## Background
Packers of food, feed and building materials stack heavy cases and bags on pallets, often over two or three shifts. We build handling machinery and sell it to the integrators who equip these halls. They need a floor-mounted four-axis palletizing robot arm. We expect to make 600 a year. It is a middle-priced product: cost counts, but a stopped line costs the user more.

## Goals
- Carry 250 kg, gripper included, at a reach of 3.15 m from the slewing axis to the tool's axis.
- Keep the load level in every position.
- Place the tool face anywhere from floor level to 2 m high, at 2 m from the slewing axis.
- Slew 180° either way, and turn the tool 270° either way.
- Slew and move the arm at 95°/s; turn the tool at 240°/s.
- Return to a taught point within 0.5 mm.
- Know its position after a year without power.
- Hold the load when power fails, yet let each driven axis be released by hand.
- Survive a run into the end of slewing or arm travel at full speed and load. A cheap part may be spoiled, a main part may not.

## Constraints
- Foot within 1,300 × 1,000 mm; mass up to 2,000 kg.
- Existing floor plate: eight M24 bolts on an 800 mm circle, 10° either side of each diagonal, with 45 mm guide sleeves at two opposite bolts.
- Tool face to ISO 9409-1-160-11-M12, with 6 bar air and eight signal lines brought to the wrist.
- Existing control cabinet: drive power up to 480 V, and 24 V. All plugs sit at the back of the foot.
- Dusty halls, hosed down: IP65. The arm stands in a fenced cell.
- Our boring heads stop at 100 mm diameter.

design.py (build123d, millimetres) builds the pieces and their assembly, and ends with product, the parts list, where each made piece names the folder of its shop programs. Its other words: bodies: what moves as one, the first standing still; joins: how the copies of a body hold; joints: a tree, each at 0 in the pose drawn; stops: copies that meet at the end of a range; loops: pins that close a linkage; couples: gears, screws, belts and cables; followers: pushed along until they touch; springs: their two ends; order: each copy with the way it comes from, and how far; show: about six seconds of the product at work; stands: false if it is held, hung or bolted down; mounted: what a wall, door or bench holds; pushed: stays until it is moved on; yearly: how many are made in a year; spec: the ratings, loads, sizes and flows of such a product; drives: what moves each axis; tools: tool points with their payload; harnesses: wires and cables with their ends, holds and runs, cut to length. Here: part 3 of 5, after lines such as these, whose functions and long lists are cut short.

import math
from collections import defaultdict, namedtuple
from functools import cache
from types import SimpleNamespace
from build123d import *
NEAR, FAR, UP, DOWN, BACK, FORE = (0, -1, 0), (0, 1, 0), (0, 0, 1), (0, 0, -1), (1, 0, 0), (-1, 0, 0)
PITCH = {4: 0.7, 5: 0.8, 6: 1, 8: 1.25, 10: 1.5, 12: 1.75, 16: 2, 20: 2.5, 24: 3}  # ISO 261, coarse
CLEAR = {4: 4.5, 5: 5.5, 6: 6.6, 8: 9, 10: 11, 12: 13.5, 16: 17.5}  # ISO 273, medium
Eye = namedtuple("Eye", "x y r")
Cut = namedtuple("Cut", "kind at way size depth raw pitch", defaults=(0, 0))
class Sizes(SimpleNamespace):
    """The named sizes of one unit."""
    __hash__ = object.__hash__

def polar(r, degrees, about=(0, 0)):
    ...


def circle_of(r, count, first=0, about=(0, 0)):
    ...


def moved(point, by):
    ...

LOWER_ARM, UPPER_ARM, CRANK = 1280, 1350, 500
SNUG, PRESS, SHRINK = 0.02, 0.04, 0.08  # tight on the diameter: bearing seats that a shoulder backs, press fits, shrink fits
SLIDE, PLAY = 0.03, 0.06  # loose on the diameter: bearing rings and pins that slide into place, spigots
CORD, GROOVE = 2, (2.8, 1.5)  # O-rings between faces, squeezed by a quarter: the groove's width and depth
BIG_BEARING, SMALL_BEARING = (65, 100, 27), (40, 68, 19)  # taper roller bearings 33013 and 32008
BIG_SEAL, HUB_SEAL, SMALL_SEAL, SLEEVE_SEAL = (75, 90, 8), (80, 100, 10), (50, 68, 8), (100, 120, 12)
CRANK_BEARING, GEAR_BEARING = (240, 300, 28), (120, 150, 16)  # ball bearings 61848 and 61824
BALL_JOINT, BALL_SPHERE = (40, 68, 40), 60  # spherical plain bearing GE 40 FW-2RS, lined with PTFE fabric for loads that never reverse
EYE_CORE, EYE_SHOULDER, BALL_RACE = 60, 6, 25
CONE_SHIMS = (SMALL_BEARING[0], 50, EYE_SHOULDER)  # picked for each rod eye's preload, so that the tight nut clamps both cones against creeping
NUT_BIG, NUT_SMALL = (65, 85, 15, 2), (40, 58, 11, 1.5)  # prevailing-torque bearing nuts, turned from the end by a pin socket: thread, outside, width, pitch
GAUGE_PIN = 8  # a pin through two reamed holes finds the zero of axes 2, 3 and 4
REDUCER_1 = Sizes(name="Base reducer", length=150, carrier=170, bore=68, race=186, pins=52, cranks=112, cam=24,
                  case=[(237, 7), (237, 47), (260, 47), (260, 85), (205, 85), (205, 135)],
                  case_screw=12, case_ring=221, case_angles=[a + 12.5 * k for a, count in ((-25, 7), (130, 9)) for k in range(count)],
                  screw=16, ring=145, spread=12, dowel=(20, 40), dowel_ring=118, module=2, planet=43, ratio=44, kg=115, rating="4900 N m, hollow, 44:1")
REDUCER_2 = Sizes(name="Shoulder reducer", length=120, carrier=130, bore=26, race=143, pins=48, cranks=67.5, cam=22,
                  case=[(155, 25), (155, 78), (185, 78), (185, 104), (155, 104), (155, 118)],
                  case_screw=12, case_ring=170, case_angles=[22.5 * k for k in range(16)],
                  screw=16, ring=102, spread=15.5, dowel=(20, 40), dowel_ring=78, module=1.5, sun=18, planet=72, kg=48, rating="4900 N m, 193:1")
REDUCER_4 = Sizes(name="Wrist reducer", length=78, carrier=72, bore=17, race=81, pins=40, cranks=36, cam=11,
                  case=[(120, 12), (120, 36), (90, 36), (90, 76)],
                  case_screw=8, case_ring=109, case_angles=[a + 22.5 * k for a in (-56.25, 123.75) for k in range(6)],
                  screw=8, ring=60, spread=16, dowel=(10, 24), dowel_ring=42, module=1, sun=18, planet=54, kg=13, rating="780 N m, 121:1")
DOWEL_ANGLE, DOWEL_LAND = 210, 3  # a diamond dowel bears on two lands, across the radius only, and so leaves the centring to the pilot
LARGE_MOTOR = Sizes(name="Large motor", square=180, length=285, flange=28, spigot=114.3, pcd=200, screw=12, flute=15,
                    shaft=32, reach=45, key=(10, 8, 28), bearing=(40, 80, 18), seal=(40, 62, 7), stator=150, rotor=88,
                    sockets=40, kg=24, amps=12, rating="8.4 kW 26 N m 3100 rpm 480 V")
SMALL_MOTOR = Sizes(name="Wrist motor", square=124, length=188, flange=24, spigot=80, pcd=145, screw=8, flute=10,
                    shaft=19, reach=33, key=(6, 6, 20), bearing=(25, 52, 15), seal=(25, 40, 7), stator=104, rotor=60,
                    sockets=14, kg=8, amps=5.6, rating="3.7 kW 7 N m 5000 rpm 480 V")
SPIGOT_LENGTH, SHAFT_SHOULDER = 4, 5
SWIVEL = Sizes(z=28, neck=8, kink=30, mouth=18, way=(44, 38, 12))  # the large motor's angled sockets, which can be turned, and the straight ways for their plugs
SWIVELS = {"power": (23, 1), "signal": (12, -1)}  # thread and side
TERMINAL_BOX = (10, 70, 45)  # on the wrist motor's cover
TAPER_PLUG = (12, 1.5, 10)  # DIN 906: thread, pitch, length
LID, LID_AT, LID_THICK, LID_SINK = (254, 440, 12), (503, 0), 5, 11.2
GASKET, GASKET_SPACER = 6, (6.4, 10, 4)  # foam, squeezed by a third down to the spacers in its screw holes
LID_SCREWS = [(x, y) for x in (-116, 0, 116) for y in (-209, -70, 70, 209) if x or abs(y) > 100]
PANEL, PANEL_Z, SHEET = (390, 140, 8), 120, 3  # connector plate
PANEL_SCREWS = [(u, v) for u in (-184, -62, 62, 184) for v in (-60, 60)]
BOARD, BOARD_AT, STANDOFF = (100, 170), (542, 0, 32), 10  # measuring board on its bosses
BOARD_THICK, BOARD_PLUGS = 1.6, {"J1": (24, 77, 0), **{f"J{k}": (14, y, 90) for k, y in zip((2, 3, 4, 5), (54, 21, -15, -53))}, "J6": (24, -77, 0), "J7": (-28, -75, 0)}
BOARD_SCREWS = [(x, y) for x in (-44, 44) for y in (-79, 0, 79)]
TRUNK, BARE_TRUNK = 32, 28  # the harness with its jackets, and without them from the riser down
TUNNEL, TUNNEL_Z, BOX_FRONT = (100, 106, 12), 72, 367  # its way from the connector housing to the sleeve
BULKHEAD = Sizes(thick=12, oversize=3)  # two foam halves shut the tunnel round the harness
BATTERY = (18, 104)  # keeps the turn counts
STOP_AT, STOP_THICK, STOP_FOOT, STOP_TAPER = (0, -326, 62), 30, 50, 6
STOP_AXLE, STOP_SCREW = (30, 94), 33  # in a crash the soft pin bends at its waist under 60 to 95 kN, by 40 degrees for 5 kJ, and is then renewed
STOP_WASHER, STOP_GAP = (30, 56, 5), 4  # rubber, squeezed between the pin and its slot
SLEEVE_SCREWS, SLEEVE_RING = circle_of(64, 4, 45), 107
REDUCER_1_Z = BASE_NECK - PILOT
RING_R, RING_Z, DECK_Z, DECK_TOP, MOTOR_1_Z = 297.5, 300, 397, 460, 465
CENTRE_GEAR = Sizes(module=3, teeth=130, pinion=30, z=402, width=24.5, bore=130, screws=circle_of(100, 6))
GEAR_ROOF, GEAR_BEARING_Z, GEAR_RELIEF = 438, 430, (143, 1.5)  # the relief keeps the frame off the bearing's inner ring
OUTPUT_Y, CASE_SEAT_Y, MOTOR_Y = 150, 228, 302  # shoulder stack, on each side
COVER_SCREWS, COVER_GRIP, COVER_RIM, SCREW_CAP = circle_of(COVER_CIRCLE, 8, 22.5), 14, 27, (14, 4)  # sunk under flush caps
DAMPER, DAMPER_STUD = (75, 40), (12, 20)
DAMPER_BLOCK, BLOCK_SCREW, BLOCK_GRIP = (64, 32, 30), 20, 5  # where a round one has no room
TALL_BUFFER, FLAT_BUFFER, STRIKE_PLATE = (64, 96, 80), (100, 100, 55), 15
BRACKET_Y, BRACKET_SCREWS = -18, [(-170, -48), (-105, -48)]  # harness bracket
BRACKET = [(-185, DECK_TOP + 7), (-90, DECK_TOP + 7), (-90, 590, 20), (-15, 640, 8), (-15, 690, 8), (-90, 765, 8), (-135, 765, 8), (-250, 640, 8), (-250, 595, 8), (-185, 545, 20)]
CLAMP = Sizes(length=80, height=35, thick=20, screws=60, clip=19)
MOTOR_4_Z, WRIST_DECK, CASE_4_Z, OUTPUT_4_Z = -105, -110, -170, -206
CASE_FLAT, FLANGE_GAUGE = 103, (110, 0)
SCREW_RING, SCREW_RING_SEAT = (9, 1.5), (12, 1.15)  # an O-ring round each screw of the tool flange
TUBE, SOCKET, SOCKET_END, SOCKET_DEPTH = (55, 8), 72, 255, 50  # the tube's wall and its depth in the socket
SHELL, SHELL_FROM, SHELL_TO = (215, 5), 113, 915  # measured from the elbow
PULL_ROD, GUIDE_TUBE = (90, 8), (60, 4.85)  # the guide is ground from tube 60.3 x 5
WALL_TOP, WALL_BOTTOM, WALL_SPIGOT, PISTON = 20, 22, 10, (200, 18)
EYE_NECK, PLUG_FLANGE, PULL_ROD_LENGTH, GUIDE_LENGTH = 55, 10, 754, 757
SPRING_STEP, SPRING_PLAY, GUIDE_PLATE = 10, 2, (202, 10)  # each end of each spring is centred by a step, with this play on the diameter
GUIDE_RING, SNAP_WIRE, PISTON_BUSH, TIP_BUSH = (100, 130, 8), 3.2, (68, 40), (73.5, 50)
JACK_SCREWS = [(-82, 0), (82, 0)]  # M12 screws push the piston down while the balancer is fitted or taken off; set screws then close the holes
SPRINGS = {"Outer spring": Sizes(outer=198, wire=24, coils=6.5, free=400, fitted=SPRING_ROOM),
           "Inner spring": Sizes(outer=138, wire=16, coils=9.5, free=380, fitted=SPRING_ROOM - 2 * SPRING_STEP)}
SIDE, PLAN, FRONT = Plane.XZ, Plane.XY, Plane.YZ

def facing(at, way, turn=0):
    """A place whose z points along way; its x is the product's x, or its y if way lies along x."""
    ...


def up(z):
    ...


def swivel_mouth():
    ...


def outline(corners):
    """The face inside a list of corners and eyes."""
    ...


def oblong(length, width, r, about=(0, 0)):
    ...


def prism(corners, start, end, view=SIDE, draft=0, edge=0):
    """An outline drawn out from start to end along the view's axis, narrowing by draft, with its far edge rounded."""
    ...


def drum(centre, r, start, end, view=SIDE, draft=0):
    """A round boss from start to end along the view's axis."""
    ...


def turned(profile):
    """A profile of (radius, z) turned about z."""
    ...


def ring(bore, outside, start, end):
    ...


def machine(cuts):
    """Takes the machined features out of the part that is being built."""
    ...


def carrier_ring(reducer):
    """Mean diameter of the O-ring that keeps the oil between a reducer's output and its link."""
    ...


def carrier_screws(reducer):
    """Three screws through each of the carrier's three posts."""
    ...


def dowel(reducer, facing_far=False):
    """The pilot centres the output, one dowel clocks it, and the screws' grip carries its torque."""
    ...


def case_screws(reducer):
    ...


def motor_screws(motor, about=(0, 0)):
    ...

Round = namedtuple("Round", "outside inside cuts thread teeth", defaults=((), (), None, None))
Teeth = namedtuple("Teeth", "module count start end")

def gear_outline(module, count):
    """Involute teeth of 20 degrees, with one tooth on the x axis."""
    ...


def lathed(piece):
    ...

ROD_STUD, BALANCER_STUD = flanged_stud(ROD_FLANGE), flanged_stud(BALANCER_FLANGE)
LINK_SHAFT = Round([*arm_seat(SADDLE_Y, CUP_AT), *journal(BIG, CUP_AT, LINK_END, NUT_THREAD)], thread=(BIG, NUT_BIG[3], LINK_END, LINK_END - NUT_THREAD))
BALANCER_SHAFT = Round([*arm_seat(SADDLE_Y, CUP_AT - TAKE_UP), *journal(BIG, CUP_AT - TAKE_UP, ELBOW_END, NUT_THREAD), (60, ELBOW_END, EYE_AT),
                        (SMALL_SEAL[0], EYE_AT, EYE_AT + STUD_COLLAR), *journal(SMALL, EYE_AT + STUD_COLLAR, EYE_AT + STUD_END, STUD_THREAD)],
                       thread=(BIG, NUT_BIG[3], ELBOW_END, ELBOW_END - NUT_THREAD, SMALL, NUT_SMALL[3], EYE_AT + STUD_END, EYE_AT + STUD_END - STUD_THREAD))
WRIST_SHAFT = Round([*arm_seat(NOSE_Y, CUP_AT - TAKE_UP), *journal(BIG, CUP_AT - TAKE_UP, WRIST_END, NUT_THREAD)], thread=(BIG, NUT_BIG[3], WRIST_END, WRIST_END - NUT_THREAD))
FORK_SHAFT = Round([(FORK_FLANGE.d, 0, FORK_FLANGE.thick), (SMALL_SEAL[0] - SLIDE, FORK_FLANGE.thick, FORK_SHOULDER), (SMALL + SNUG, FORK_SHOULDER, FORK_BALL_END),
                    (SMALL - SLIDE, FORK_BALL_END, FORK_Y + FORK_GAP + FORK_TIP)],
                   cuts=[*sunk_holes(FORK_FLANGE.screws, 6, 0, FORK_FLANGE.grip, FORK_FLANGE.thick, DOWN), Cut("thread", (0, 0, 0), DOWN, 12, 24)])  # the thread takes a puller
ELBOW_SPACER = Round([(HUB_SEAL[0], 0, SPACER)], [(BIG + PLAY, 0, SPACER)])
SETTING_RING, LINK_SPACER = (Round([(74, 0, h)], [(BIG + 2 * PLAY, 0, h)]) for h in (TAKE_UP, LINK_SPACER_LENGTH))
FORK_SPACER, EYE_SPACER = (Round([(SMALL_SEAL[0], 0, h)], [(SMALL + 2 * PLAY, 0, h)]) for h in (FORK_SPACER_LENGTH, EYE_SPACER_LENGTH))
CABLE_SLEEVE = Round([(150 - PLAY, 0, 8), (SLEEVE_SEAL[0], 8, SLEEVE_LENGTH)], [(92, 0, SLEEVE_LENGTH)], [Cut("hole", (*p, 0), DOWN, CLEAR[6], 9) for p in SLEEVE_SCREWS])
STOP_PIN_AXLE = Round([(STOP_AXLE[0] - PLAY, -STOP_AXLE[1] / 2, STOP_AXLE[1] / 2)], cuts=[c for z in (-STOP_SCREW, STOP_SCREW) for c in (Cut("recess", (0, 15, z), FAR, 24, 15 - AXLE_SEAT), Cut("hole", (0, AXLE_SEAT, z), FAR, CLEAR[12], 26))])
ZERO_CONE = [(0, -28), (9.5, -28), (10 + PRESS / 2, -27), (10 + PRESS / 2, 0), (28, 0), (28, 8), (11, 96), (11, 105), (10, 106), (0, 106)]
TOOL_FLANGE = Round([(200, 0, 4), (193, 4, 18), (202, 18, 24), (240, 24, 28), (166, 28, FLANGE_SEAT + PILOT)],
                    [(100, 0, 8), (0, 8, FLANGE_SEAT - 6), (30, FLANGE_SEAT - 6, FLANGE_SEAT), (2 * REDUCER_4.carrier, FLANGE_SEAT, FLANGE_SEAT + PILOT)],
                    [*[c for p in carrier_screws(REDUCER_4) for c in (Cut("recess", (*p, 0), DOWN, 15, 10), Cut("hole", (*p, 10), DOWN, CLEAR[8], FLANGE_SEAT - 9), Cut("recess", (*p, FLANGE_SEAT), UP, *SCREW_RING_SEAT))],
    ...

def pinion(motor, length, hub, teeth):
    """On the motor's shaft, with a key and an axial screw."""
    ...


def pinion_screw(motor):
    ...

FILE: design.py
def levels(reducer):
    """Heights in a reducer: spur gears, seal, first main bearing, discs, second main bearing."""
    z = [round(v * reducer.length / 120) for v in (3, 18, 26, 36, 52, 91, 107)]
    return Sizes(gear=z[0], gear_end=z[1], seal=z[2], bearing=z[3], discs=z[4], discs_end=z[5], width=z[4] - z[3], disc=(z[5] - z[4] - 3) / 2, seat=2 * reducer.carrier - reducer.race + 4)


def sun(motor, reducer, flange_to_output, hub):
    at, length = levels(reducer), flange_to_output - SHAFT_SHOULDER - levels(reducer).gear
    return pinion(motor, length, hub, Teeth(reducer.module, reducer.sun, -length, at.gear_end - at.gear + 2 - length))


BASE_PINION_LENGTH = MOTOR_1_Z - SHAFT_SHOULDER - CENTRE_GEAR.z + 1
BASE_PINION = pinion(LARGE_MOTOR, BASE_PINION_LENGTH, 56, Teeth(CENTRE_GEAR.module, CENTRE_GEAR.pinion, -BASE_PINION_LENGTH, CENTRE_GEAR.width + 3 - BASE_PINION_LENGTH))
SHOULDER_PINION = sun(LARGE_MOTOR, REDUCER_2, MOTOR_Y - OUTPUT_Y, 48)
WRIST_PINION = sun(SMALL_MOTOR, REDUCER_4, MOTOR_4_Z - OUTPUT_4_Z, 31)

# Balancer: z runs up, from the lower pin toward the elbow
SHELL_BORE, ROD_BORE = SHELL[0] - 2 * SHELL[1], PULL_ROD[0] - 2 * PULL_ROD[1]
SHELL_LENGTH = SHELL_TO - SHELL_FROM - WALL_TOP - WALL_BOTTOM + 2 * WALL_SPIGOT
TOP_WALL = Round([(SHELL_BORE - 0.6, 0, WALL_SPIGOT), (SHELL[0], WALL_SPIGOT, WALL_TOP)], [(GUIDE_TUBE[0] + 0.1, 0, WALL_TOP)], [Cut("thread", (*p, WALL_TOP), UP, 12, WALL_TOP + 4) for p in JACK_SCREWS])
OUTER_SEAT, INNER_SEAT = (spring.outer - 2 * spring.wire - SPRING_PLAY for spring in SPRINGS.values())
WALL_BORE, WALL_RIB = WALL_BOTTOM + SPRING_STEP, WALL_BOTTOM + 2 * SPRING_STEP  # a rib stands between the two lower springs
BOTTOM_WALL = Round([(SHELL[0], 0, WALL_BOTTOM - WALL_SPIGOT), (SHELL_BORE - 0.6, WALL_BOTTOM - WALL_SPIGOT, WALL_BOTTOM), (OUTER_SEAT, WALL_BOTTOM, WALL_RIB)],
                    [(GUIDE_RING[0], 0, WALL_BORE), (SPRINGS["Inner spring"].outer + SPRING_PLAY, WALL_BORE, WALL_RIB)],
                    [Cut("hole", (0, 72, 0), DOWN, 8, WALL_RIB + 1)])  # vents and drains the shell
PISTON_END = -2 * SPRING_STEP - 18
BALANCER_PISTON = Round([(ROD_BORE - 0.4, PISTON_END, -2 * SPRING_STEP), (INNER_SEAT, -2 * SPRING_STEP, -SPRING_STEP), (OUTER_SEAT, -SPRING_STEP, 0), (PISTON[0], 0, PISTON[1])],
                        [(62, PISTON_END, PISTON[1] - PISTON_BUSH[1]), (PISTON_BUSH[0], PISTON[1] - PISTON_BUSH[1], PISTON[1])])
GUIDE_FACE, GUIDE_STEP, GUIDE_END = (GUIDE_PLATE[1] / 2 + k * SPRING_STEP for k in range(3))
SPRING_GUIDE = Round([(INNER_SEAT, -GUIDE_END, -GUIDE_STEP), (OUTER_SEAT, -GUIDE_STEP, -GUIDE_FACE), (GUIDE_PLATE[0], -GUIDE_FACE, GUIDE_FACE), (OUTER_SEAT, GUIDE_FACE, GUIDE_STEP), (INNER_SEAT, GUIDE_STEP, GUIDE_END)],
                     [(PULL_ROD[0] + 0.6, -GUIDE_END, GUIDE_END)])
ROD_PLUG = Round([(PULL_ROD[0], 0, PLUG_FLANGE), (ROD_BORE - 0.4, PLUG_FLANGE, 37)], [(40, 0, 23), (22, 23, 37)])
ROD_GUIDE = Round([(GUIDE_RING[1], -GUIDE_RING[2], 0), (GUIDE_RING[0] - PLAY, 0, WALL_BORE), (GUIDE_RING[0] - SNAP_WIRE, WALL_BORE, WALL_BORE + SNAP_WIRE + 0.2), (GUIDE_RING[0] - 0.4, WALL_BORE + SNAP_WIRE + 0.2, WALL_BORE + 8)], [(PULL_ROD[0] + 0.6, -GUIDE_RING[2], WALL_BORE + 8)])
BUSH_IN_PISTON = Round([(PISTON_BUSH[0] + SHRINK, 0, PISTON_BUSH[1])], [(GUIDE_TUBE[0] + 0.15, 0, PISTON_BUSH[1])])
BUSH_ON_TIP = Round([(TIP_BUSH[0], 0, TIP_BUSH[1])], [(GUIDE_TUBE[0] - SHRINK, 0, TIP_BUSH[1])])


@cache
def make_rod_stud():
    return lathed(ROD_STUD)


@cache
def make_balancer_stud():
    return lathed(BALANCER_STUD)


@cache
def make_link_shaft():
    return lathed(LINK_SHAFT)


@cache
def make_balancer_shaft():
    return lathed(BALANCER_SHAFT)


@cache
def make_wrist_shaft():
    return lathed(WRIST_SHAFT)


@cache
def make_fork_shaft():
    return lathed(FORK_SHAFT)


@cache
def make_elbow_spacer():
    return lathed(ELBOW_SPACER)


@cache
def make_setting_ring():
    return lathed(SETTING_RING)


@cache
def make_link_spacer():
    return lathed(LINK_SPACER)


@cache
def make_fork_spacer():
    return lathed(FORK_SPACER)


@cache
def make_eye_spacer():
    return lathed(EYE_SPACER)


@cache
def make_cable_sleeve():
    return lathed(CABLE_SLEEVE)


@cache
def make_stop_axle():
    return lathed(STOP_PIN_AXLE)


@cache
def make_tool_flange():
    return lathed(TOOL_FLANGE)


@cache
def make_top_wall():
    return lathed(TOP_WALL)


@cache
def make_bottom_wall():
    return lathed(BOTTOM_WALL)


@cache
def make_piston():
    return lathed(BALANCER_PISTON)


@cache
def make_spring_guide():
    return lathed(SPRING_GUIDE)


@cache
def make_rod_plug():
    return lathed(ROD_PLUG)


@cache
def make_guide_ring():
    return lathed(ROD_GUIDE)


@cache
def make_piston_bush():
    return lathed(BUSH_IN_PISTON)


@cache
def make_tip_bush():
    return lathed(BUSH_ON_TIP)


@cache
def make_zero_pin():
    return turned(ZERO_CONE)


def keyway(motor):
    """Width, reach from the axis and length of the keyway in a pinion, to DIN 6885."""
    return motor.key[0], motor.shaft / 2 + motor.key[1] / 2 - 0.5, motor.reach - SHAFT_SHOULDER - 3


def keyed(piece, motor):
    width, reach, length = keyway(motor)
    with BuildPart() as part:
        add(lathed(piece))
        Box(reach, width, length, align=(Align.MIN, Align.CENTER, Align.MAX), mode=Mode.SUBTRACT)
    return part.part


@cache
def make_base_pinion():
    return keyed(BASE_PINION, LARGE_MOTOR)


@cache
def make_shoulder_pinion():
    return keyed(SHOULDER_PINION, LARGE_MOTOR)


@cache
def make_wrist_pinion():
    return keyed(WRIST_PINION, SMALL_MOTOR)


GEAR_WINDOWS, GEAR_WINDOW = circle_of(146, 12, 15), 56


def centre_gear_cuts():
    top = CENTRE_GEAR.width
    return [Cut("seat", (0, 0, top), UP, CENTRE_GEAR.bore, top + 0.5, CENTRE_GEAR.bore - 4), *[Cut("hole", (*p, top), UP, CLEAR[8], top + 1) for p in CENTRE_GEAR.screws]]


@cache
def make_centre_gear():
    with BuildPart() as gear:
        with BuildSketch():
            add(gear_outline(CENTRE_GEAR.module, CENTRE_GEAR.teeth))
            with Locations(*GEAR_WINDOWS):
                Circle(GEAR_WINDOW / 2, mode=Mode.SUBTRACT)
        extrude(amount=CENTRE_GEAR.width)
        machine(centre_gear_cuts())
    return gear.part

# ======== Sawn tubes
def tube(size, length):
    with BuildPart() as part:
        with BuildSketch():
            Circle(size[0] / 2)
            Circle(size[0] / 2 - size[1], mode=Mode.SUBTRACT)
        extrude(amount=length)
    return part.part


TUBE_START = SOCKET_END - SOCKET_DEPTH
FRONT_TUBE, REAR_TUBE = UPPER_ARM - 2 * TUBE_START, LOWER_ARM - 2 * TUBE_START


def make_front_tube():
    return tube(TUBE, FRONT_TUBE)


def make_rear_tube():
    return tube(TUBE, REAR_TUBE)


def make_shell():
    return tube(SHELL, SHELL_LENGTH)


def make_pull_rod():
    return tube(PULL_ROD, PULL_ROD_LENGTH)


def make_guide_tube():
    return tube(GUIDE_TUBE, GUIDE_LENGTH)


def coil_spring(spring):
    return tube((spring.outer, spring.wire), spring.fitted)


def make_outer_spring():
    return coil_spring(SPRINGS["Outer spring"])


def make_inner_spring():
    return coil_spring(SPRINGS["Inner spring"])


# ======== Plates, sheet and gaskets: an outline, round holes as (x, y, diameter), and windows
Blank = namedtuple("Blank", "corners thick holes windows", defaults=((), ()))
STOP_WAIST = polar(208, 90 + STOP_TAPER, polar(STOP_FOOT, STOP_TAPER))
STOP_HEAD = [(*STOP_WAIST, 60), (31, 243, 20), (50, 271, 10), (50, 293, 4)]
STOP_PIN = Blank([Eye(0, 0, STOP_FOOT), *STOP_HEAD, *[(-x, z, r) for x, z, r in STOP_HEAD[::-1]]], STOP_THICK)
STOP_PIN_CUTS = [Cut("seat", (0, 0, STOP_THICK), UP, STOP_AXLE[0], STOP_THICK + 1)]
BASE_LID, LID_CUTS = Blank(oblong(*LID), LID_THICK), [Cut("countersunk", (*p, LID_THICK), UP, CLEAR[5], LID_THICK + 1) for p in LID_SCREWS]
LID_GASKET = Blank(oblong(*LID), GASKET, [(*p, GASKET_SPACER[1]) for p in LID_SCREWS], [oblong(LID[0] - 44, LID[1] - 44, 12)])
# Along the connector plate: motor power, signals, tool signals, tool air, and four brake release buttons
POWER_AT, SIGNAL_AT, USER_AT, AIR_AT, BUTTONS = (0, 5), (135, 0), (88, 5), (-88, 5), [(u, v) for u in (-152, -122) for v in (-18, 18)]
POWER_SCREWS = [(u, v) for u in (-51.5, 51.5) for v in (-16, 16)]  # housing size 16 B
CONNECTOR_PLATE = Blank(oblong(*PANEL), SHEET, [*[(*p, CLEAR[6]) for p in PANEL_SCREWS], *[(*moved(p, POWER_AT), CLEAR[4]) for p in POWER_SCREWS],
                                                (*SIGNAL_AT, 20.2), *[(*p, 16.2) for p in (USER_AT, AIR_AT, *BUTTONS)]], [oblong(86, 35, 2, POWER_AT)])
PLATE_GASKET = Blank(oblong(*PANEL), GASKET, [(*p, GASKET_SPACER[1]) for p in PANEL_SCREWS], [oblong(PANEL[0] - 44, PANEL[1] - 42, 10)])
BULKHEAD_SIDE, BULKHEAD_TOP, BULKHEAD_HOLE = TUNNEL[0] / 2 + BULKHEAD.oversize, TUNNEL[1] / 2 + BULKHEAD.oversize, BARE_TRUNK / 2 + 1
BULKHEAD_HALF = Blank([(-BULKHEAD_SIDE, 0), (-BULKHEAD_HOLE, 0), *[(side * BULKHEAD_HOLE, BULKHEAD_HOLE, BARE_TRUNK / 2) for side in (-1, 1)], (BULKHEAD_HOLE, 0), (BULKHEAD_SIDE, 0),
                       *[(side * BULKHEAD_SIDE, BULKHEAD_TOP, TUNNEL[2] + BULKHEAD.oversize) for side in (1, -1)]], BULKHEAD.thick)  # at its free size


def plate(blank, cuts=()):
    with BuildPart() as part:
        with BuildSketch():
            add(outline(blank.corners))
            for window in blank.windows:
                add(outline(window), mode=Mode.SUBTRACT)
            for x, y, d in blank.holes:
                with Locations((x, y)):
                    Circle(d / 2, mode=Mode.SUBTRACT)
        extrude(amount=blank.thick)
        machine(cuts)
    return part.part


def make_stop_pin():
    return plate(STOP_PIN, STOP_PIN_CUTS)


def make_base_lid():
    return plate(BASE_LID, LID_CUTS)


def make_lid_gasket():
    return plate(LID_GASKET)


def make_connector_plate():
    return plate(CONNECTOR_PLATE)


def make_plate_gasket():
    return plate(PLATE_GASKET)


@cache
def make_bulkhead():
    return plate(BULKHEAD_HALF)


def make_measuring_board():
    return plate(Blank(oblong(*BOARD, 0), BOARD_THICK, [(*p, 4.3) for p in BOARD_SCREWS]))


# Angle brackets: the upright's outer face lies on y = 0, the foot on z = 0 toward -y
Bracket = namedtuple("Bracket", "upright holes foot foot_holes")
BEND = 4
# Clips on the harness bracket: bundle, where it lies in side view, and the way from there to the screw
BRACKET_CLIPS = [(TRUNK, (-28, 655), 180), (TRUNK, (-118, 748), 270), (25, (-232, 612), 0)]
HARNESS_BRACKET = Bracket([(c[0], c[1] - DECK_TOP, *c[2:]) for c in BRACKET], [(*polar(d / 2 + 10, a, (x, z - DECK_TOP)), CLEAR[6]) for d, (x, z), a in BRACKET_CLIPS],
                          44, [(x, y - BRACKET_Y, CLEAR[6]) for x, y in BRACKET_SCREWS])
PORT_HEIGHT, PORT_FOOT = 23, 20
PORT_BRACKET = Bracket([(-13, SHEET + BEND), (13, SHEET + BEND), (13, 36, 8), (-13, 36, 8)], [(0, PORT_HEIGHT, 16.2)], 29, [(0, -PORT_FOOT, CLEAR[6])])


def angle_bracket(bracket):
    left, right, outer = bracket.upright[0][0], bracket.upright[1][0], SHEET + BEND
    with BuildPart() as part:
        add(Plane.XZ * plate(Blank(bracket.upright, SHEET, bracket.holes)))
        add(plate(Blank([(left, -bracket.foot, 4), (right, -bracket.foot, 4), (right, -outer), (left, -outer)], SHEET, bracket.foot_holes)))
        with BuildSketch(Plane.YZ.offset(left)):
            with Locations((-outer, outer)):
                Circle(outer)
                Circle(BEND, mode=Mode.SUBTRACT)
                Rectangle(outer, outer, align=(Align.MIN, Align.MAX), mode=Mode.INTERSECT)
        extrude(amount=right - left)
    return part.part


def make_harness_bracket():
    return angle_bracket(HARNESS_BRACKET)


@cache
def make_port_bracket():
    return angle_bracket(PORT_BRACKET)


CLAMP_CLIP = (CLAMP.clip / 2 + 10, CLAMP.height, 0)
CLAMP_CUTS = [*[Cut("thread", (side * CLAMP.screws / 2, 0, 0), NEAR, 8, 21) for side in (1, -1)], Cut("thread", CLAMP_CLIP, FAR, 6, 13)]


@cache
def make_clip_block():
    with BuildPart() as block:
        Box(CLAMP.length, CLAMP.height, CLAMP.thick, align=(Align.CENTER, Align.MIN, Align.CENTER))
        machine(CLAMP_CUTS)
    return block.part


# ======== Bought parts, to their catalogue sizes
@cache
def make_screw(d, length):
    """ISO 4762."""
    head, key = {4: (7, 3), 5: (8.5, 4), 6: (10, 5), 8: (13, 6), 12: (18, 10), 16: (24, 14), 20: (30, 17)}[d]
    return hexagon_socket([(0, -length), (d / 2 - 0.5, -length), (d / 2, 0.5 - length), (d / 2, 0), (head / 2, 0), (head / 2, 0.9 * d), (head / 2 - 0.1 * d, d), (0, d)], key, 0.55 * d)


def hexagon_socket(profile, key, depth):
    """A turned part with a socket in its top."""
    with BuildPart() as part:
        add(turned(profile))
        with BuildSketch(Plane.XY.offset(profile[-1][1])):
            RegularPolygon(key / 2, 6, major_radius=False)
        extrude(amount=-depth, mode=Mode.SUBTRACT)
    return part.part


@cache
def make_lid_screw():
    """ISO 10642, M5 x 16."""
    return hexagon_socket([(0, -16), (2.5, -16), (2.5, 2.5 - LID_SINK / 2), (LID_SINK / 2, 0), (0, 0)], 3, 2)


@cache
def make_set_screw(d, length):
    """ISO 4026, or a taper plug."""
    return hexagon_socket([(0, -length), (d / 2 - 0.6, -length), (d / 2, 0.6 - length), (d / 2, 0), (0, 0)], d / 2, 4.5)


@cache
def make_nut(d, flats, height):
    with BuildPart() as nut:
        with BuildSketch():
            RegularPolygon(flats / 2, 6, major_radius=False)
            Circle(d / 2, mode=Mode.SUBTRACT)
        extrude(amount=height)
    return nut.part


@cache
def make_washer(bore, outside, thick):
    return ring(bore, outside, 0, thick)


@cache
def make_standoff():
    with BuildPart() as standoff:
        add(make_nut(4, 7, STANDOFF))
        add(drum((0, 0), 2, -8, 2, PLAN))
    return standoff.part


@cache
def make_lock_nut(size):
    d, outside, width, _ = size
    with BuildPart() as nut:
        add(turned([(d / 2, 0), (outside / 2 - 4, 0), (outside / 2, 3), (outside / 2, width), (d / 2, width)]))
        with PolarLocations(outside / 2, 4):
            Box(6, 7, 3 * width, mode=Mode.SUBTRACT)
    return nut.part


def roller_cone(size):
    """Pitch radius, roller radius and the slope of the outer race."""
    bore, outside, _ = size
    return (bore + outside) / 4, (outside - bore) / 9, math.tan(math.radians(14))


@cache
def make_taper_cup(size):
    """The cup's back lies on z = 0."""
    (_, outside, width), (pitch, roller, slope) = size, roller_cone(size)
    race = lambda z: pitch + roller * math.hypot(1, slope) + 0.005 + (z - width / 2) * slope
    return turned([(race(0), 0), (outside / 2, 0, 1), (outside / 2, 0.77 * width), (race(0.77 * width), 0.77 * width)])


@cache
def make_taper_cone(size):
    (bore, _, width), (pitch, roller, slope) = size, roller_cone(size)
    race = lambda z: pitch - roller + 0.3 + (z - width / 2) * slope
    with BuildPart() as cone:
        add(turned([(bore / 2, 0), (race(0) + 1, 0), (race(0.1 * width), 0.1 * width), (race(0.9 * width), 0.9 * width), (pitch, 0.9 * width), (pitch, width), (bore / 2, width, 1)]))
        with Locations([Rot(0, 0, 20 * k) * Pos(pitch, 0, width / 2) * Rot(0, 14, 0) for k in range(18)]):
            Cylinder(roller, 0.62 * width)
    return cone.part


def ball_row(size):
    bore, outside, width = size
    return (bore + outside) / 4, min(0.14 * (outside - bore), 0.36 * width)


@cache
def make_outer_ring(size):
    (_, outside, width), (pitch, ball) = size, ball_row(size)
    with BuildPart() as race:
        add(turned([(pitch + 0.6 * ball, 0), (outside / 2, 0, 0.6), (outside / 2, width, 0.6), (pitch + 0.6 * ball, width)]))
        with Locations((0, 0, width / 2)):
            Torus(pitch, ball + 0.04, mode=Mode.SUBTRACT)
    return race.part


@cache
def make_inner_ring(size):
    """With its balls."""
    (bore, _, width), (pitch, ball) = size, ball_row(size)
    with BuildPart() as race:
        add(turned([(bore / 2, 0, 0.6), (pitch - 0.6 * ball, 0), (pitch - 0.6 * ball, width), (bore / 2, width, 0.6)]))
        with Locations((0, 0, width / 2)), PolarLocations(pitch, min(18, int(2 * pitch / ball))):
            Sphere(ball)
    return race.part


@cache
def make_ball_race():
    with BuildPart() as race:
        Cylinder(BALL_JOINT[1] / 2, BALL_RACE)
        chamfer(race.edges().filter_by(GeomType.CIRCLE), 0.6)
        Sphere(BALL_SPHERE / 2 + 0.03, mode=Mode.SUBTRACT)
    return race.part


@cache
def make_joint_ball():
    with BuildPart() as ball:
        Sphere(BALL_SPHERE / 2)
        add(ring(BALL_JOINT[0], BALL_JOINT[1], -BALL_JOINT[2] / 2, BALL_JOINT[2] / 2), mode=Mode.INTERSECT)
    return ball.part


@cache
def make_seal(size):
    """A lip seal, open toward +z, with its lip and its rim at their free sizes."""
    r, rim, w = size[0] / 2, size[1] / 2 + 0.2, size[2]
    return turned([(r + 1.5, 0), (rim - 0.5, 0), (rim, 0.8), (rim, w), (rim - 2, w), (rim - 2, 2), (r + 3, 2), (r + 3, 0.95 * w), (r + 1.5, 0.95 * w), (r - 0.6, 0.7 * w)])


@cache
def make_end_cap(d, width):
    """A steel cap, closed at z = width, in a rubber coat of 1 that its bore squeezes by a quarter; at its free size."""
    rim = d / 2 + 0.25
    return turned([(d / 2 - 2, 0), (d / 2 - 0.5, 0), (rim, 1), (rim, width, 1), (0, width), (0, width - 2), (d / 2 - 2, width - 2)])


@cache
def make_o_ring(bore, cord):
    with BuildPart() as o_ring:
        Torus((bore + cord) / 2, cord / 2)
    return o_ring.part


def make_snap_ring():
    with BuildPart() as snap_ring:
        Torus(GUIDE_RING[0] / 2, SNAP_WIRE / 2, major_angle=355)
    return snap_ring.part


@cache
def make_oil_plug():
    """DIN 908, M20 x 1.5; its sealing ring is drawn as part of the collar."""
    return hexagon_socket([(0, -14), (10, -14), (10, 0), (12.5, 0), (12.5, 4), (0, 4)], 10, 7.5)


@cache
def make_damper():
    (d, height), (stud, length) = DAMPER, DAMPER_STUD
    return turned([(0, -length), (stud / 2, -length), (stud / 2, 0), (d / 2, 0), (d / 2, height, 3), (0, height)])


@cache
def make_damper_block(size):
    """Drawn in one with its bonded steel plates."""
    with BuildPart() as block:
        add(prism(oblong(*size[:2], 4), 0, size[2], PLAN, edge=2))
        with Locations(*[(x, 0, size[2]) for x in (-BLOCK_SCREW, BLOCK_SCREW)]):
            CounterBoreHole(CLEAR[6] / 2, 5.5, size[2] - BLOCK_GRIP)
    return block.part


@cache
def make_dowel(d, length):
    """A round shank below z = 0, and a diamond head with its lands on y."""
    shank, head, half = (d + SNUG) / 2, (d - SNUG) / 2, length / 2
    tip = math.sqrt(head ** 2 - DOWEL_LAND ** 2 / 4) / (1 - 1.5 * DOWEL_LAND / d)
    with BuildPart() as pin:
        add(turned([(0, 0), (head, 0), (head, half - 2), (head - 0.5, half), (0, half)]))
        add(prism([(d / 3, 0), (0, tip), (-d / 3, 0), (0, -tip)], 0, half, PLAN), mode=Mode.INTERSECT)
        add(turned([(0, -half), (shank - 0.5, -half), (shank, 2 - half), (shank, 0), (0, 0)]))
    return pin.part


@cache
def make_screw_cap():
    """At its free size."""
    r, height = SCREW_CAP[0] / 2 + 0.3, SCREW_CAP[1]
    return turned([(r - 2, -height), (r - 0.6, -height), (r, 1 - height), (r, 0), (0, 0), (0, -2), (r - 2, -2)])


CLIP_WALL, CLIP_LEG = 2.3, 2


@cache
def make_clip(d):
    """A rubber-lined P-clip: its screw stands at the origin, the bundle runs along y on the -x side."""
    centre = (-d / 2 - 10, d / 2 + CLIP_WALL)
    with BuildPart() as clip:
        with BuildSketch(Plane.XZ):
            with Locations(centre):
                Circle(d / 2 + CLIP_WALL)
            with Locations((centre[0], 0)):
                Rectangle(8 - centre[0], CLIP_LEG, align=Align.MIN)
            with Locations(centre):
                Circle(d / 2, mode=Mode.SUBTRACT)
        extrude(amount=7.5, both=True)
        Cylinder(3.2, 10, mode=Mode.SUBTRACT)
    return clip.part


@cache
def make_panel_part(thread, head, height, depth, bore, passage=0):
    """A socket, air coupling or push button for a round hole; the panel's front is z = 0."""
    mouth = [(head / 2, 2), (thread / 2, 2.5), (thread / 2, height), (bore / 2, height), (bore / 2, 2), (passage / 2, 2)]
    guarded = [(head / 2, height), (head / 2 - 2, height), (head / 2 - 2, 2), (6, 2), (6, 4), (0, 4)]
    return turned([(passage / 2, -depth), (thread / 2, -depth), (thread / 2, 0), (head / 2, 0), *(mouth if bore else guarded)])


def make_power_socket():
    """Heavy-duty bulkhead housing 16 B with its insert."""
    with BuildPart() as socket:
        add(plate(Blank(oblong(113, 43, 4), 4, [(*p, CLEAR[4]) for p in POWER_SCREWS])))
        add(prism(oblong(93, 43, 6), 4, 29, PLAN))
        add(prism(oblong(84, 34, 3), 12, 29, PLAN), mode=Mode.SUBTRACT)
        add(prism(oblong(84, 34, 3), 0, -14, PLAN))
        with Locations((0, 0, 17)), GridLocations(18, 9, 4, 3):
            Cylinder(2, 10)
    return socket.part


def make_battery():
    r, half = BATTERY[0] / 2, BATTERY[1] / 2
    return turned([(0, -half), (r, -half, 1), (r, half, 1), (0, half)])


# ---- The parts of a reducer; the discs are drawn at the middle of their orbit
ECCENTRIC = 1.2


def main_bearing(reducer):
    return 2 * levels(reducer).seat, 2 * reducer.race, levels(reducer).width


def output_seal(reducer):
    return 2 * reducer.carrier, 2 * reducer.race, levels(reducer).bearing - levels(reducer).seal - 1


def case_o_ring(reducer):
    """Bore and cord of the ring that seals the case, and its height."""
    if reducer is REDUCER_2:
        return (295, 3), reducer.case[-1][1] - 1
    return (2 * reducer.case[-1][0] - 5, 3), reducer.case[-2][1] + 6


def post(reducer, room=0):
    """The section of one of the three posts that join the carrier's halves."""
    r = 0.8 * reducer.screw + room
    return [Eye(*polar(reducer.ring, 90 + j * reducer.spread), r) for j in (-1, 0, 1)]


@cache
def make_reducer_case(reducer):
    at, bore, first, last = levels(reducer), reducer.race, reducer.case[0][1], reducer.case[-1][1]
    with BuildPart() as case:
        add(turned([*[(r - PLAY / 2, z) for r, z in reducer.case], (bore, last), (bore, at.discs_end), (bore - 3, at.discs_end), (bore - 3, at.discs), (bore, at.discs), (bore, first)]))
        with Locations((0, 0, (at.discs + at.discs_end) / 2)), PolarLocations(bore - 3, reducer.pins):
            Cylinder(reducer.cam / 6, at.discs_end - at.discs - 2)
        seat = max(z for r, z in reducer.case if r > reducer.case_ring)
        tapped = reducer is REDUCER_1
        with Locations(*[(*p, seat) for p in case_screws(reducer)]):
            Hole((reducer.case_screw if tapped else CLEAR[reducer.case_screw]) / 2, 28)
        if reducer is REDUCER_4:
            add([prism(oblong(200, 40, 0, (0, side * (CASE_FLAT + 20))), 0, last, PLAN) for side in (1, -1)] + [drum(FLANGE_GAUGE, GAUGE_PIN / 2, first, first + 15, PLAN)], mode=Mode.SUBTRACT)
        if reducer is REDUCER_2:
            add(ring(294, 302, last - 2.2, last), mode=Mode.SUBTRACT)
        else:
            add(ring(2 * reducer.case[-1][0] - 4.8, 2 * reducer.case[-1][0] + 2, seat + 4, seat + 8), mode=Mode.SUBTRACT)
    return case.part


@cache
def make_reducer_carrier(reducer):
    at, r, top = levels(reducer), reducer.carrier - PLAY / 2, levels(reducer).discs_end + levels(reducer).width
    with BuildPart() as carrier:
        add(turned([(reducer.bore, 0), (r - 0.5, 0), (r, 0.5), (r, at.bearing), (at.seat, at.bearing), (at.seat, at.discs), (reducer.bore, at.discs)]))
        add(turned([(reducer.bore, at.discs_end), (at.seat, at.discs_end), (at.seat, top), (r - 2, top), (r - 2, reducer.length), (reducer.bore, reducer.length)]))
        with PolarLocations(0, 3):
            add(prism(post(reducer), at.discs, at.discs_end, PLAN))
        for p in circle_of(reducer.cranks, 3, 30):
            add([drum(p, reducer.module * (reducer.planet / 2 + 2), 0, at.gear_end + 3, PLAN), drum(p, 0.7 * reducer.cam + 0.03, 0, reducer.length, PLAN)], mode=Mode.SUBTRACT)
        add(drum(dowel(reducer), (reducer.dowel[0] + SLIDE) / 2, 0, reducer.dowel[1] / 2 + 2, PLAN), mode=Mode.SUBTRACT)
        if reducer is REDUCER_4:
            with Locations(*carrier_screws(reducer)):
                Hole(reducer.screw / 2, 18)
        else:
            with Locations(*[(*p, reducer.length) for p in carrier_screws(reducer)]):
                CounterBoreHole(CLEAR[reducer.screw] / 2, 0.75 * reducer.screw + 1, reducer.screw + 1)
    return carrier.part


@cache
def make_cycloid_disc(reducer):
    lobes, tip = reducer.pins - 1, reducer.race - 3 - reducer.cam / 6 - 0.2
    with BuildPart() as disc:
        with BuildSketch():
            with BuildLine():
                for k in range(2 * lobes):
                    ThreePointArc(*[polar(tip - ECCENTRIC + (j == 1) * ECCENTRIC * (-1) ** k, (2 * k + j) * 90 / lobes) for j in range(3)])
            make_face()
            Circle(reducer.bore + 1, mode=Mode.SUBTRACT)
            with PolarLocations(reducer.cranks, 3, 30):
                Circle(reducer.cam + ECCENTRIC + 0.1, mode=Mode.SUBTRACT)
            with PolarLocations(0, 3):
                add(outline(post(reducer, ECCENTRIC)), mode=Mode.SUBTRACT)
        extrude(amount=levels(reducer).disc + 1)
    return disc.part


@cache
def make_eccentric_shaft(reducer):
    at = levels(reducer)
    middle = (at.discs + at.discs_end) / 2
    with BuildPart() as shaft:
        extrude(Pos(0, 0, at.gear) * gear_outline(reducer.module, reducer.planet), at.gear_end - at.gear)
        add(drum((0, 0), 0.7 * reducer.cam, at.gear, reducer.length - 2, PLAN))
        add([drum((ECCENTRIC, 0), reducer.cam, at.discs + 0.05, middle, PLAN), drum((-ECCENTRIC, 0), reducer.cam, middle, at.discs_end - 0.05, PLAN)])
    return shaft.part


def make_input_sleeve():
    """The hollow input gear of the base reducer."""
    r, bore, gear, bearing = REDUCER_1.bore, 54, CENTRE_GEAR.z - REDUCER_1_Z, GEAR_BEARING_Z - REDUCER_1_Z
    with BuildPart() as sleeve:
        add(turned([(bore, 3), (r - 1.5, 3), (r - 1.5, 24), (r - 5, 24), (r - 5, 125), (r - 0.05, 125), (r - 0.05, gear - 16), (112, gear - 16), (112, gear), (CENTRE_GEAR.bore / 2, gear),
                    (CENTRE_GEAR.bore / 2, bearing), ((GEAR_BEARING[0] + SNUG) / 2, bearing), ((GEAR_BEARING[0] + SNUG) / 2, bearing + 14), (bore, bearing + 14)]))
        with Locations(*[(*p, gear) for p in CENTRE_GEAR.screws]):
            Hole(4, 16)
    return sleeve.part


# ---- The parts of a servo motor
def stack(motor):
    """Heights in a motor: laminations, rear bearing, brake, rear cover, resolver."""
    z = [round(v * motor.length / 285) for v in (48, 162, 184, 206, 238, 248)]
    return Sizes(start=z[0], end=z[1], bearing=z[2], brake=z[3], cover=z[4], resolver=z[5], front=6)


def flush_socket(side):
    return facing((side * SMALL_MOTOR.sockets, -SMALL_MOTOR.square / 2, SMALL_MOTOR.flange / 2), NEAR)


def motor_section(motor):
    with BuildSketch() as section:
        Rectangle(motor.square, motor.square)
        chamfer(section.vertices(), motor.square / 5)
        with PolarLocations(motor.pcd / 2 + 20, 4, 45):
            SlotCenterToCenter(40, 2 * motor.flute, mode=Mode.SUBTRACT)
    return section.sketch


@cache
def make_motor_housing(motor):
    at, (bore, outside, width), seal = stack(motor), motor.bearing, motor.seal[1] / 2
    with BuildPart() as housing:
        with BuildSketch() as flange:
            Rectangle(motor.square, motor.square)
            chamfer(flange.vertices(), motor.square - motor.pcd * 0.707 - 1.8 * motor.screw)
        extrude(amount=motor.flange)
        extrude(motor_section(motor), at.cover)
        add(drum((0, 0), motor.spigot / 2 - 0.02, 0, -SPIGOT_LENGTH, PLAN))
        add(turned([(0, -5), (seal, -5), (seal, at.front), (outside / 2, at.front), (outside / 2, motor.flange + 2), (motor.stator / 2, motor.flange + 2), (motor.stator / 2, at.bearing), (outside / 2, at.bearing),
                    (outside / 2, at.bearing + width), (seal, at.bearing + width), (seal, at.brake + 2), (motor.stator / 2, at.brake + 2), (motor.stator / 2, at.cover), (0, at.cover)]), mode=Mode.SUBTRACT)
        add(ring(motor.spigot + 5, motor.spigot + 13, 0, 2.4), mode=Mode.SUBTRACT)
        with Locations(*[(*p, motor.flange) for p in motor_screws(motor)]):
            Hole(CLEAR[motor.screw] / 2)
        if motor is SMALL_MOTOR:  # its sockets for power and signals
            add([flush_socket(side) * ring(10, 13, -9, 0) for side in (1, -1)], mode=Mode.SUBTRACT)
    return housing.part


@cache
def make_motor_cover(motor):
    at = stack(motor)
    with BuildPart() as cover:
        extrude(Pos(0, 0, at.cover) * motor_section(motor), motor.length - 3 - at.cover)
        chamfer(cover.faces().sort_by(Axis.Z)[-1].edges(), 1.5)
        add(drum((0, 0), round(0.235 * motor.square), motor.length - 3, motor.length, PLAN))
        add(drum((0, 0), motor.stator / 2, at.cover, motor.length - 7, PLAN), mode=Mode.SUBTRACT)
        if motor is SMALL_MOTOR:
            with Locations((-motor.square / 2, 0, motor.length - 5)):
                Box(*TERMINAL_BOX, align=(Align.MAX, Align.CENTER, Align.MAX))
    return cover.part


@cache
def make_motor_socket(d):
    with BuildPart() as socket:
        add(drum((0, 0), d / 2 + 2, 0, SWIVEL.neck, PLAN))
        add(up(SWIVEL.neck) * turned([(0, 0), (d / 2 + 2, 0), (d / 2 + 2, d / 2, d / 2 - 1), (0, d / 2)]))
        add(swivel_mouth() * drum((0, 0), d / 2, -SWIVEL.mouth, 0, PLAN))
        add(swivel_mouth() * ring(d - 5, d - 2, -6, 0), mode=Mode.SUBTRACT)
    return socket.part


@cache
def make_motor_stator(motor):
    at, gap = stack(motor), motor.rotor + 2
    with BuildPart() as stator:
        add(ring(gap, motor.stator, at.start, at.end))
        with Locations((0, 0, (at.start + at.end) / 2)), PolarLocations(gap / 2, 12):
            Box(8, 3, at.end - at.start, mode=Mode.SUBTRACT)
        for start, end in ((motor.flange + 4, at.start), (at.end, at.bearing - 3)):  # end windings
            add(turned([(gap / 2 + 5, start), (motor.stator / 2 - 5, start), (motor.stator / 2 - 5, end), (gap / 2 + 5, end)]))
    return stator.part


@cache
def make_motor_rotor(motor):
    """Shaft, magnets, brake disc, resolver rotor and key."""
    at, r, journal, width = stack(motor), motor.shaft / 2, motor.bearing[0] / 2, motor.bearing[2]
    screw, disc = pinion_screw(motor) / 2, motor.stator / 2 - 18
    with BuildPart() as rotor:
        add(turned([(0, 20 - motor.reach), (screw, 20 - motor.reach), (screw, -motor.reach), (r - 1, -motor.reach), (r, 1 - motor.reach), (r, -SHAFT_SHOULDER), (journal, -SHAFT_SHOULDER),
                    (journal, at.front + width), (journal + 3, at.front + width), (journal + 3, at.start), (motor.rotor / 2, at.start), (motor.rotor / 2, at.end), (journal + 3, at.end),
                    (journal + 3, at.bearing), (journal, at.bearing), (journal, at.brake + 6), (disc, at.brake + 6), (disc, at.brake + 10), (10, at.brake + 10), (10, at.resolver),
                    (15, at.resolver), (15, at.resolver + 14), (0, at.resolver + 14)]))
        with Locations((0, 0, (at.start + at.end) / 2)), PolarLocations(motor.rotor / 2, 8):
            Box(8, 4, at.end - at.start, mode=Mode.SUBTRACT)
        with BuildSketch(Plane.YZ.offset(r - 3)):
            with Locations((0, -SHAFT_SHOULDER - 3 - motor.key[2] / 2)):
                SlotOverall(motor.key[2], motor.key[0], rotation=90)
        extrude(amount=keyway(motor)[1] - r + 2.7)
    return rotor.part


@cache
def make_motor_brake(motor):
    at, outside, disc = stack(motor), motor.stator / 2 - 10, motor.stator / 2 - 17
    return turned([(motor.seal[1] / 2, at.brake + 2), (outside, at.brake + 2), (outside, at.resolver - 1), (17, at.resolver - 1), (17, at.brake + 10.2), (disc, at.brake + 10.2), (disc, at.brake + 5.8), (motor.seal[1] / 2, at.brake + 5.8)])


@cache
def make_motor_resolver(motor):
    return ring(31, 52, stack(motor).resolver - 1, stack(motor).resolver + 15)


# ======== Parts list
def made(material, finish, **more):
    return {"material": material, "finish": finish, **more}


def bought(name, material, finish, grams, **more):
    return {"bought": name, "material": material, "finish": finish, "grams": round(grams) or grams, **more}


def thread(male, d, start, end, pitch=0):
    return {"male": male, "d": d, "pitch": pitch or PITCH[d], "from": list(start), "to": list(end)}


LIGHT, MID, DARK = "#b9b9b7 paint", "#848484 paint", "#555657 paint"
IRON, ALLOY, SHAFT, WELDED, BALL_STEEL = "ductile iron", "aluminium A356", "alloy steel 42CrMo4", "structural steel S355", "bearing steel 100Cr6"
PIECES = {
    **{name: made(IRON, LIGHT) for name in ("Base", "Frame", "Lower arm", "Crank")},
    **{name: made(ALLOY, LIGHT) for name in ("Upper arm", "Cover ring", "Link")},
    **{name: made(SHAFT, "steel") for name in ("Rod stud", "Balancer stud", "Link shaft", "Balancer shaft", "Wrist shaft", "Fork shaft", "Centre gear")},
    **{name: made("steel C45", "blackened steel") for name in ("Elbow spacer", "Link spacer", "Setting ring", "Fork spacer", "Eye spacer", "Zero pin")},
    **{name: made("case-hardening steel 16MnCr5", "steel") for name in ("Base pinion", "Shoulder pinion", "Wrist pinion")},
    **{name: made(WELDED, LIGHT) for name in ("Front tube", "Rear tube")},
    **{name: made(WELDED, DARK) for name in ("Shell", "Top wall", "Bottom wall")},
    **{name: made(WELDED, "steel") for name in ("Piston", "Rod plug", "Guide tube")},
    **{name: made("phosphor bronze", "bronze") for name in ("Guide ring", "Piston bush", "Tip bush")},
    **{name: made("steel DC01", "zinc steel") for name in ("Harness bracket", "Port bracket")},
    **{name: made("foam", "black rubber") for name in ("Lid gasket", "Plate gasket", "Bulkhead")},  # closed-cell EPDM
    **{name: made("spring steel", "blackened steel") for name in SPRINGS},
    "Stop pin": made("mild steel S235", DARK), "Base lid": made("mild steel S235", LIGHT), "Connector plate": made("steel DC01", LIGHT),
    "Counterweight": made("cast iron", LIGHT), "Spring guide": made(IRON, "steel"), "Parallel rod": made(ALLOY, MID), "Wrist housing": made(ALLOY, MID),
    "Shell eye": made("cast steel", DARK), "Pull eye": made("cast steel", LIGHT), "Rod eye": made("cast steel", LIGHT), "Pull rod": made("stainless steel 304", "stainless steel"),
    "Tool flange": made("steel C45", "nickel"), "Cable sleeve": made("aluminium 6061-T6", "anodised aluminium"),
    "Stop axle": made(SHAFT, "blackened steel"), "Clip block": made("aluminium 6061-T6", "aluminium"), "Measuring board": made("FR4", "green"),
}
for piece_name, entry in PIECES.items():
    entry["folder"] = piece_name.lower().replace(" ", "_")

for label, size, code, grams in (("Large", BIG_BEARING, 33013, 750), ("Small", SMALL_BEARING, 32008, 270)):
    unit = "taper roller bearing {}, {} x {} x {}".format(code, *size)
    PIECES |= {f"{label} bearing cup": bought(unit, BALL_STEEL, "ground steel", grams / 3), f"{label} bearing cone": bought(unit, BALL_STEEL, "ground steel", 2 * grams / 3)}
for label, size, code, grams in (("Crank", CRANK_BEARING, 61848, 4500), ("Gear", GEAR_BEARING, 61824, 650)):
    unit = "sealed ball bearing {}, {} x {} x {}".format(code, *size)
    PIECES |= {f"{label} bearing {side} ring": bought(unit, BALL_STEEL, "ground steel", grams / 2) for side in ("outer", "inner")}
PIECES |= {f"Ball joint {part}": bought("maintenance-free spherical plain bearing GE 40 FW-2RS, hard chrome on PTFE fabric, 40 x 68 x 40", BALL_STEEL, "ground steel", 260) for part in ("race", "ball")}
for label, size in (("Large", BIG_SEAL), ("Hub", HUB_SEAL), ("Small", SMALL_SEAL), ("Sleeve", SLEEVE_SEAL)):
    PIECES[f"{label} seal"] = bought("rotary shaft seal {} x {} x {}, type A, nbr".format(*size), "rubber", "black rubber", 0.6 * size[0])
for label, size, grams in (("Large", NUT_BIG, 240), ("Small", NUT_SMALL, 85)):
    PIECES[f"{label} lock nut"] = bought(f"slotted prevailing-torque lock nut with spring friction ring FU{size[0] // 5:02}, M{size[0]} x {size[3]}", "steel C45", "steel", grams, threads=[thread(False, size[0], (0, 0, 0), (0, 0, size[2]), size[3])])
PIECES["Clip 16"] = bought("cushioned snap-shut cable clamp for a bundle of 16 to 18 mm, band 15 wide, M6 eye", "zinc steel", "zinc steel", 10)
for d in (18, CLAMP.clip, 25, BARE_TRUNK, TRUNK):
    PIECES[f"Clip {d}"] = bought(f"cushioned loop clamp for a bundle of {d} mm, band 15 wide, M6 eye", "zinc steel", "zinc steel", 0.6 * d)
# Parts for a round hole: thread, head, height, depth behind the panel, mouth, passage
PANEL_PARTS = {"Signal socket": (20, 28, 20, 14, 17), "User socket": (16, 20, 14, 12, 12), "Air coupling": (16, 21, 16, 16, 10, 7), "Brake button": (16, 25, 12, 26, 0)}
for label, unit in (("Signal socket", "M23 panel socket, 12 pins, 8 A"), ("User socket", "M12 panel socket, 8 pins, 2 A"), ("Air coupling", "bulkhead push-in fitting, 10 mm tube, 10 bar"), ("Brake button", "panel push button 16 mm with guard collar, momentary, 3 A")):
    PIECES[label] = bought(unit, "brass C360", "nickel", 30, threads=[thread(True, PANEL_PARTS[label][0], (0, 0, 0), (0, 0, -11), 1.5)])
PIECES |= {
    "Large end cap": bought("sealing end cap VK 100 x 12", "rubber", MID, 80), "Small end cap": bought("sealing end cap VK 68 x 8", "rubber", MID, 30),
    "Oil plug": bought("screw plug DIN908 M20x1.5 with sealing ring", "mild steel S235", "zinc steel", 42, threads=[thread(True, 20, (0, 0, 0), (0, 0, -14), 1.5)]),
    "Damper": bought("polyurethane buffer {} x {}, 95 Shore A, 60 kN, M12 stud".format(*DAMPER), "rubber", "black rubber", 330, threads=[thread(True, DAMPER_STUD[0], (0, 0, 0), (0, 0, -DAMPER_STUD[1]))]),
    "Damper block": bought("polyurethane buffer {} x {} x {} on a steel plate, 95 Shore A, two holes for M6".format(*DAMPER_BLOCK), "rubber", "black rubber", 130),
    **{label: bought("polyurethane buffer {} x {} x {}, 95 Shore A, bonded between steel plates of {} and {}, two holes for M6".format(*size, BLOCK_GRIP, STRIKE_PLATE), "rubber", "black rubber", grams)
       for label, size, grams in (("Tall buffer", TALL_BUFFER, 1360), ("Flat buffer", FLAT_BUFFER, 1950))},
    "Shim pack": bought("pack of support and shim rings DIN 988, {} x {}, about {} thick in steps of 0.05".format(*CONE_SHIMS), "spring steel", "steel", 33),
    "Screw cap": bought("push-in cover cap for a counterbore of 14, grey NBR", "rubber", "#b9b9b7 plastic", 0.5),
    "Screw O-ring": bought("O-ring {} x {}, NBR".format(*SCREW_RING), "rubber", "black rubber", 0.07),
    "Snap ring": bought("wire snap ring DIN 7993 A 100", "spring steel", "blackened steel", 17, flexible=True),
    "Friction washer": bought("rubber washer {} x {} x {}, NBR".format(*STOP_WASHER), "rubber", "black rubber", 11),
    "Taper plug": bought("taper screw plug DIN 906 M12x1.5", "mild steel S235", "zinc steel", 7, threads=[thread(True, TAPER_PLUG[0], (0, 0, 0), (0, 0, -TAPER_PLUG[2]), TAPER_PLUG[1])]),
    "Gasket spacer": bought("spacer sleeve {} x {} x {}".format(*GASKET_SPACER), "mild steel S235", "zinc steel", 1),
    "Sleeve O-ring": bought(f"O-ring {SLEEVE_RING - CORD} x {CORD}, NBR", "rubber", "black rubber", 1),
    "Lid screw": {"bought": "ISO10642 M5x16"}, "Shaft set screw": {"bought": "ISO4026 M10x20"}, "Jack hole screw": {"bought": "ISO4026 M12x12"},
    "Nut M4": {"bought": "ISO10511 M4"}, "Nut M6": {"bought": "ISO4032 M6"},
    "Standoff": bought("male-female hexagon standoff M4 x 10 + 8", "brass C360", "brass", 3, threads=[thread(True, 4, (0, 0, 0), (0, 0, -8)), thread(False, 4, (0, 0, STANDOFF), (0, 0, 2))]),
    "Power socket": bought("heavy-duty EMC bulkhead socket 16 B with screen terminals, 12 pins, 40 A 690 V", "aluminium A380", "grey paint", 260),
    "Battery": bought("lithium battery pack 7.2 V 3.6 Ah, primary, fused, with leads", "PVC", "blue plastic", 55),
    **{f"Panel nut {d}": bought(f"hex lock nut M{d}x1.5", "brass C360", "nickel", d / 5, threads=[thread(False, d, (0, 0, 0), (0, 0, 3), 1.5)]) for d in (16, 20)},
}

for gearbox in (REDUCER_1, REDUCER_2, REDUCER_4):
    unit = f"cycloidal reducer, {gearbox.rating}"
    shares = {"case": 380, "carrier": 310, "disc": 80, "eccentric shaft": 12} if gearbox is REDUCER_1 else {"case": 270, "carrier": 380, "disc": 100, "eccentric shaft": 28}  # grams in each kilogram
    PIECES |= {f"{gearbox.name} {part}": bought(unit, SHAFT, LIGHT if part == "case" else "steel", share * gearbox.kg) for part, share in shares.items()}
    PIECES |= {f"{gearbox.name} bearing {side} ring": bought(unit, BALL_STEEL, "ground steel", 14 * gearbox.kg) for side in ("outer", "inner")}
    PIECES[f"Dowel {gearbox.dowel[0]}"] = bought("hardened diamond dowel pin {} x {}, shank p6, head g6".format(*gearbox.dowel), BALL_STEEL, "ground steel", 0.0049 * gearbox.dowel[0] ** 2 * gearbox.dowel[1])
    PIECES[f"{gearbox.name} seal"] = bought(unit, "rubber", "black rubber", 3 * gearbox.kg)
    PIECES[f"{gearbox.name} O-ring"] = bought("O-ring {:g} x {}, NBR".format(*case_o_ring(gearbox)[0]), "rubber", "black rubber", 8)
    PIECES[f"{gearbox.name} output O-ring"] = bought(f"O-ring {carrier_ring(gearbox) - CORD} x {CORD}, NBR", "rubber", "black rubber", 3)
PIECES["Base reducer case"]["threads"] = [thread(False, 12, (*p, 85), (*p, 57)) for p in case_screws(REDUCER_1)]
PIECES["Wrist reducer carrier"]["threads"] = [thread(False, 8, (*p, 0), (*p, 18)) for p in carrier_screws(REDUCER_4)]
PIECES["Base reducer input sleeve"] = bought(PIECES["Base reducer case"]["bought"], SHAFT, "steel", 7000,
                                             threads=[thread(False, 8, (*p, CENTRE_GEAR.z - REDUCER_1_Z), (*p, CENTRE_GEAR.z - REDUCER_1_Z - 16)) for p in CENTRE_GEAR.screws])
for servo in (LARGE_MOTOR, SMALL_MOTOR):
    unit = f"AC servo motor {servo.rating} {servo.amps} A, with 24 V holding brake, resolver and thermistor"
    for part, material, finish, share in (("housing", ALLOY, LIGHT, 240), ("cover", ALLOY, LIGHT, 45), ("stator", "electrical steel M270-35A", "copper", 340), ("rotor", SHAFT, "steel", 230),
                                          ("brake", "mild steel S235", "zinc steel", 105), ("resolver", "electrical steel M270-35A", "copper", 8), ("seal", "rubber", "black rubber", 1),
                                          ("bearing outer ring", BALL_STEEL, "ground steel", 8), ("bearing inner ring", BALL_STEEL, "ground steel", 8)):
        PIECES[f"{servo.name} {part}"] = bought(unit, material, finish, share * servo.kg)
    PIECES[f"{servo.name} rotor"]["threads"] = [thread(False, pinion_screw(servo), (0, 0, -servo.reach), (0, 0, 20 - servo.reach))]
    PIECES[f"{servo.name} O-ring"] = bought(f"O-ring {servo.spigot + 6:.0f} x 3, NBR", "rubber", "black rubber", 3)
PIECES |= {f"Large motor {use} socket": bought(PIECES["Large motor housing"]["bought"], "zinc", "nickel", d * d / 10) for use, (d, _) in SWIVELS.items()}


# ======== Assembly: where each copy stands, what moves with it, what holds it, and the order of the steps
# All screws are of class 12.9 and go in with thread locker, the plugs with thread sealant.
# The gears of axes 1 to 3 run in oil, that of axis 4 in grease. The roller pivots are greased for life, the balancer through its jack holes.
PLACES, BODIES, JOINS = defaultdict(list), defaultdict(list, base=[]), []


def copy(piece, body, place, **joins):
    """Sets down one copy; press="Frame-1" and the like name what it is joined to."""
    PLACES[piece].append(place)
    name = f"{piece}-{len(PLACES[piece])}"
    BODIES[body].append(name)
    JOINS.extend([name, other, how] for how, other in joins.items())
    return name


def spot(place, *point):
    return list((place * Pos(*point)).position)


def heading(place, way=UP):
    return list(Vector(spot(place, *way)) - place.position)


def put(names, way=None, travel=150):
    names = [names] if isinstance(names, str) else names
    return {"put": names, "from": list(way), "travel": travel} if way else {"put": names}


def group(name, steps, way, travel):
    return [{"group": name, "steps": steps}, put(f"@{name}", way, travel)]


def screws(d, length, body, places, depth=10):
    PIECES[f"Screw M{d}x{length}"] = {"bought": f"ISO4762 M{d}x{length}"}
    return put([copy(f"Screw M{d}x{length}", body, place) for place in places], heading(places[0]), length + depth)


def reducer_parts(reducer, case_at, carrier_at, case_body, carrier_body, shaft_bodies):
    at, name = levels(reducer), reducer.name
    parts = [copy(f"{name} case", case_body, case_at), copy(f"{name} carrier", carrier_body, carrier_at), copy(f"{name} seal", case_body, case_at * up(at.seal))]
    for z in (at.bearing, at.discs_end):
        parts += [copy(f"{name} bearing outer ring", case_body, case_at * up(z)), copy(f"{name} bearing inner ring", carrier_body, carrier_at * up(z))]
    parts += [copy(f"{name} disc", carrier_body, carrier_at * up(z)) for z in (at.discs, at.discs_end - at.disc - 1)]
    return parts + [copy(f"{name} eccentric shaft", body, carrier_at * Rot(0, 0, 30 + 120 * k) * Pos(reducer.cranks, 0, 0)) for k, body in enumerate(shaft_bodies)]


def case_seal(reducer, body, case_at):
    return {"put": [copy(f"{reducer.name} O-ring", body, case_at * up(case_o_ring(reducer)[1]))], "from": heading(case_at), "travel": 130}


def face_ring(piece, body, face):
    """An O-ring in the groove of a face that looks along z."""
    return put(copy(piece, body, face * up(CORD / 2 - GROOVE[1])), heading(face))


def carrier_dowel(reducer, link, body, carrier_at, way=UP):
    """Pressed into the link with its lands across the radius; the carrier slides onto it."""
    return put(copy(f"Dowel {reducer.dowel[0]}", body, carrier_at * Pos(dowel(reducer)) * Rot(0, 0, DOWEL_ANGLE), press=link), heading(carrier_at, way))


def carrier_bolts(reducer, length, body, carrier_at):
    return screws(reducer.screw, length, body, [carrier_at * Pos(*p, reducer.length - reducer.screw - 1) for p in carrier_screws(reducer)])
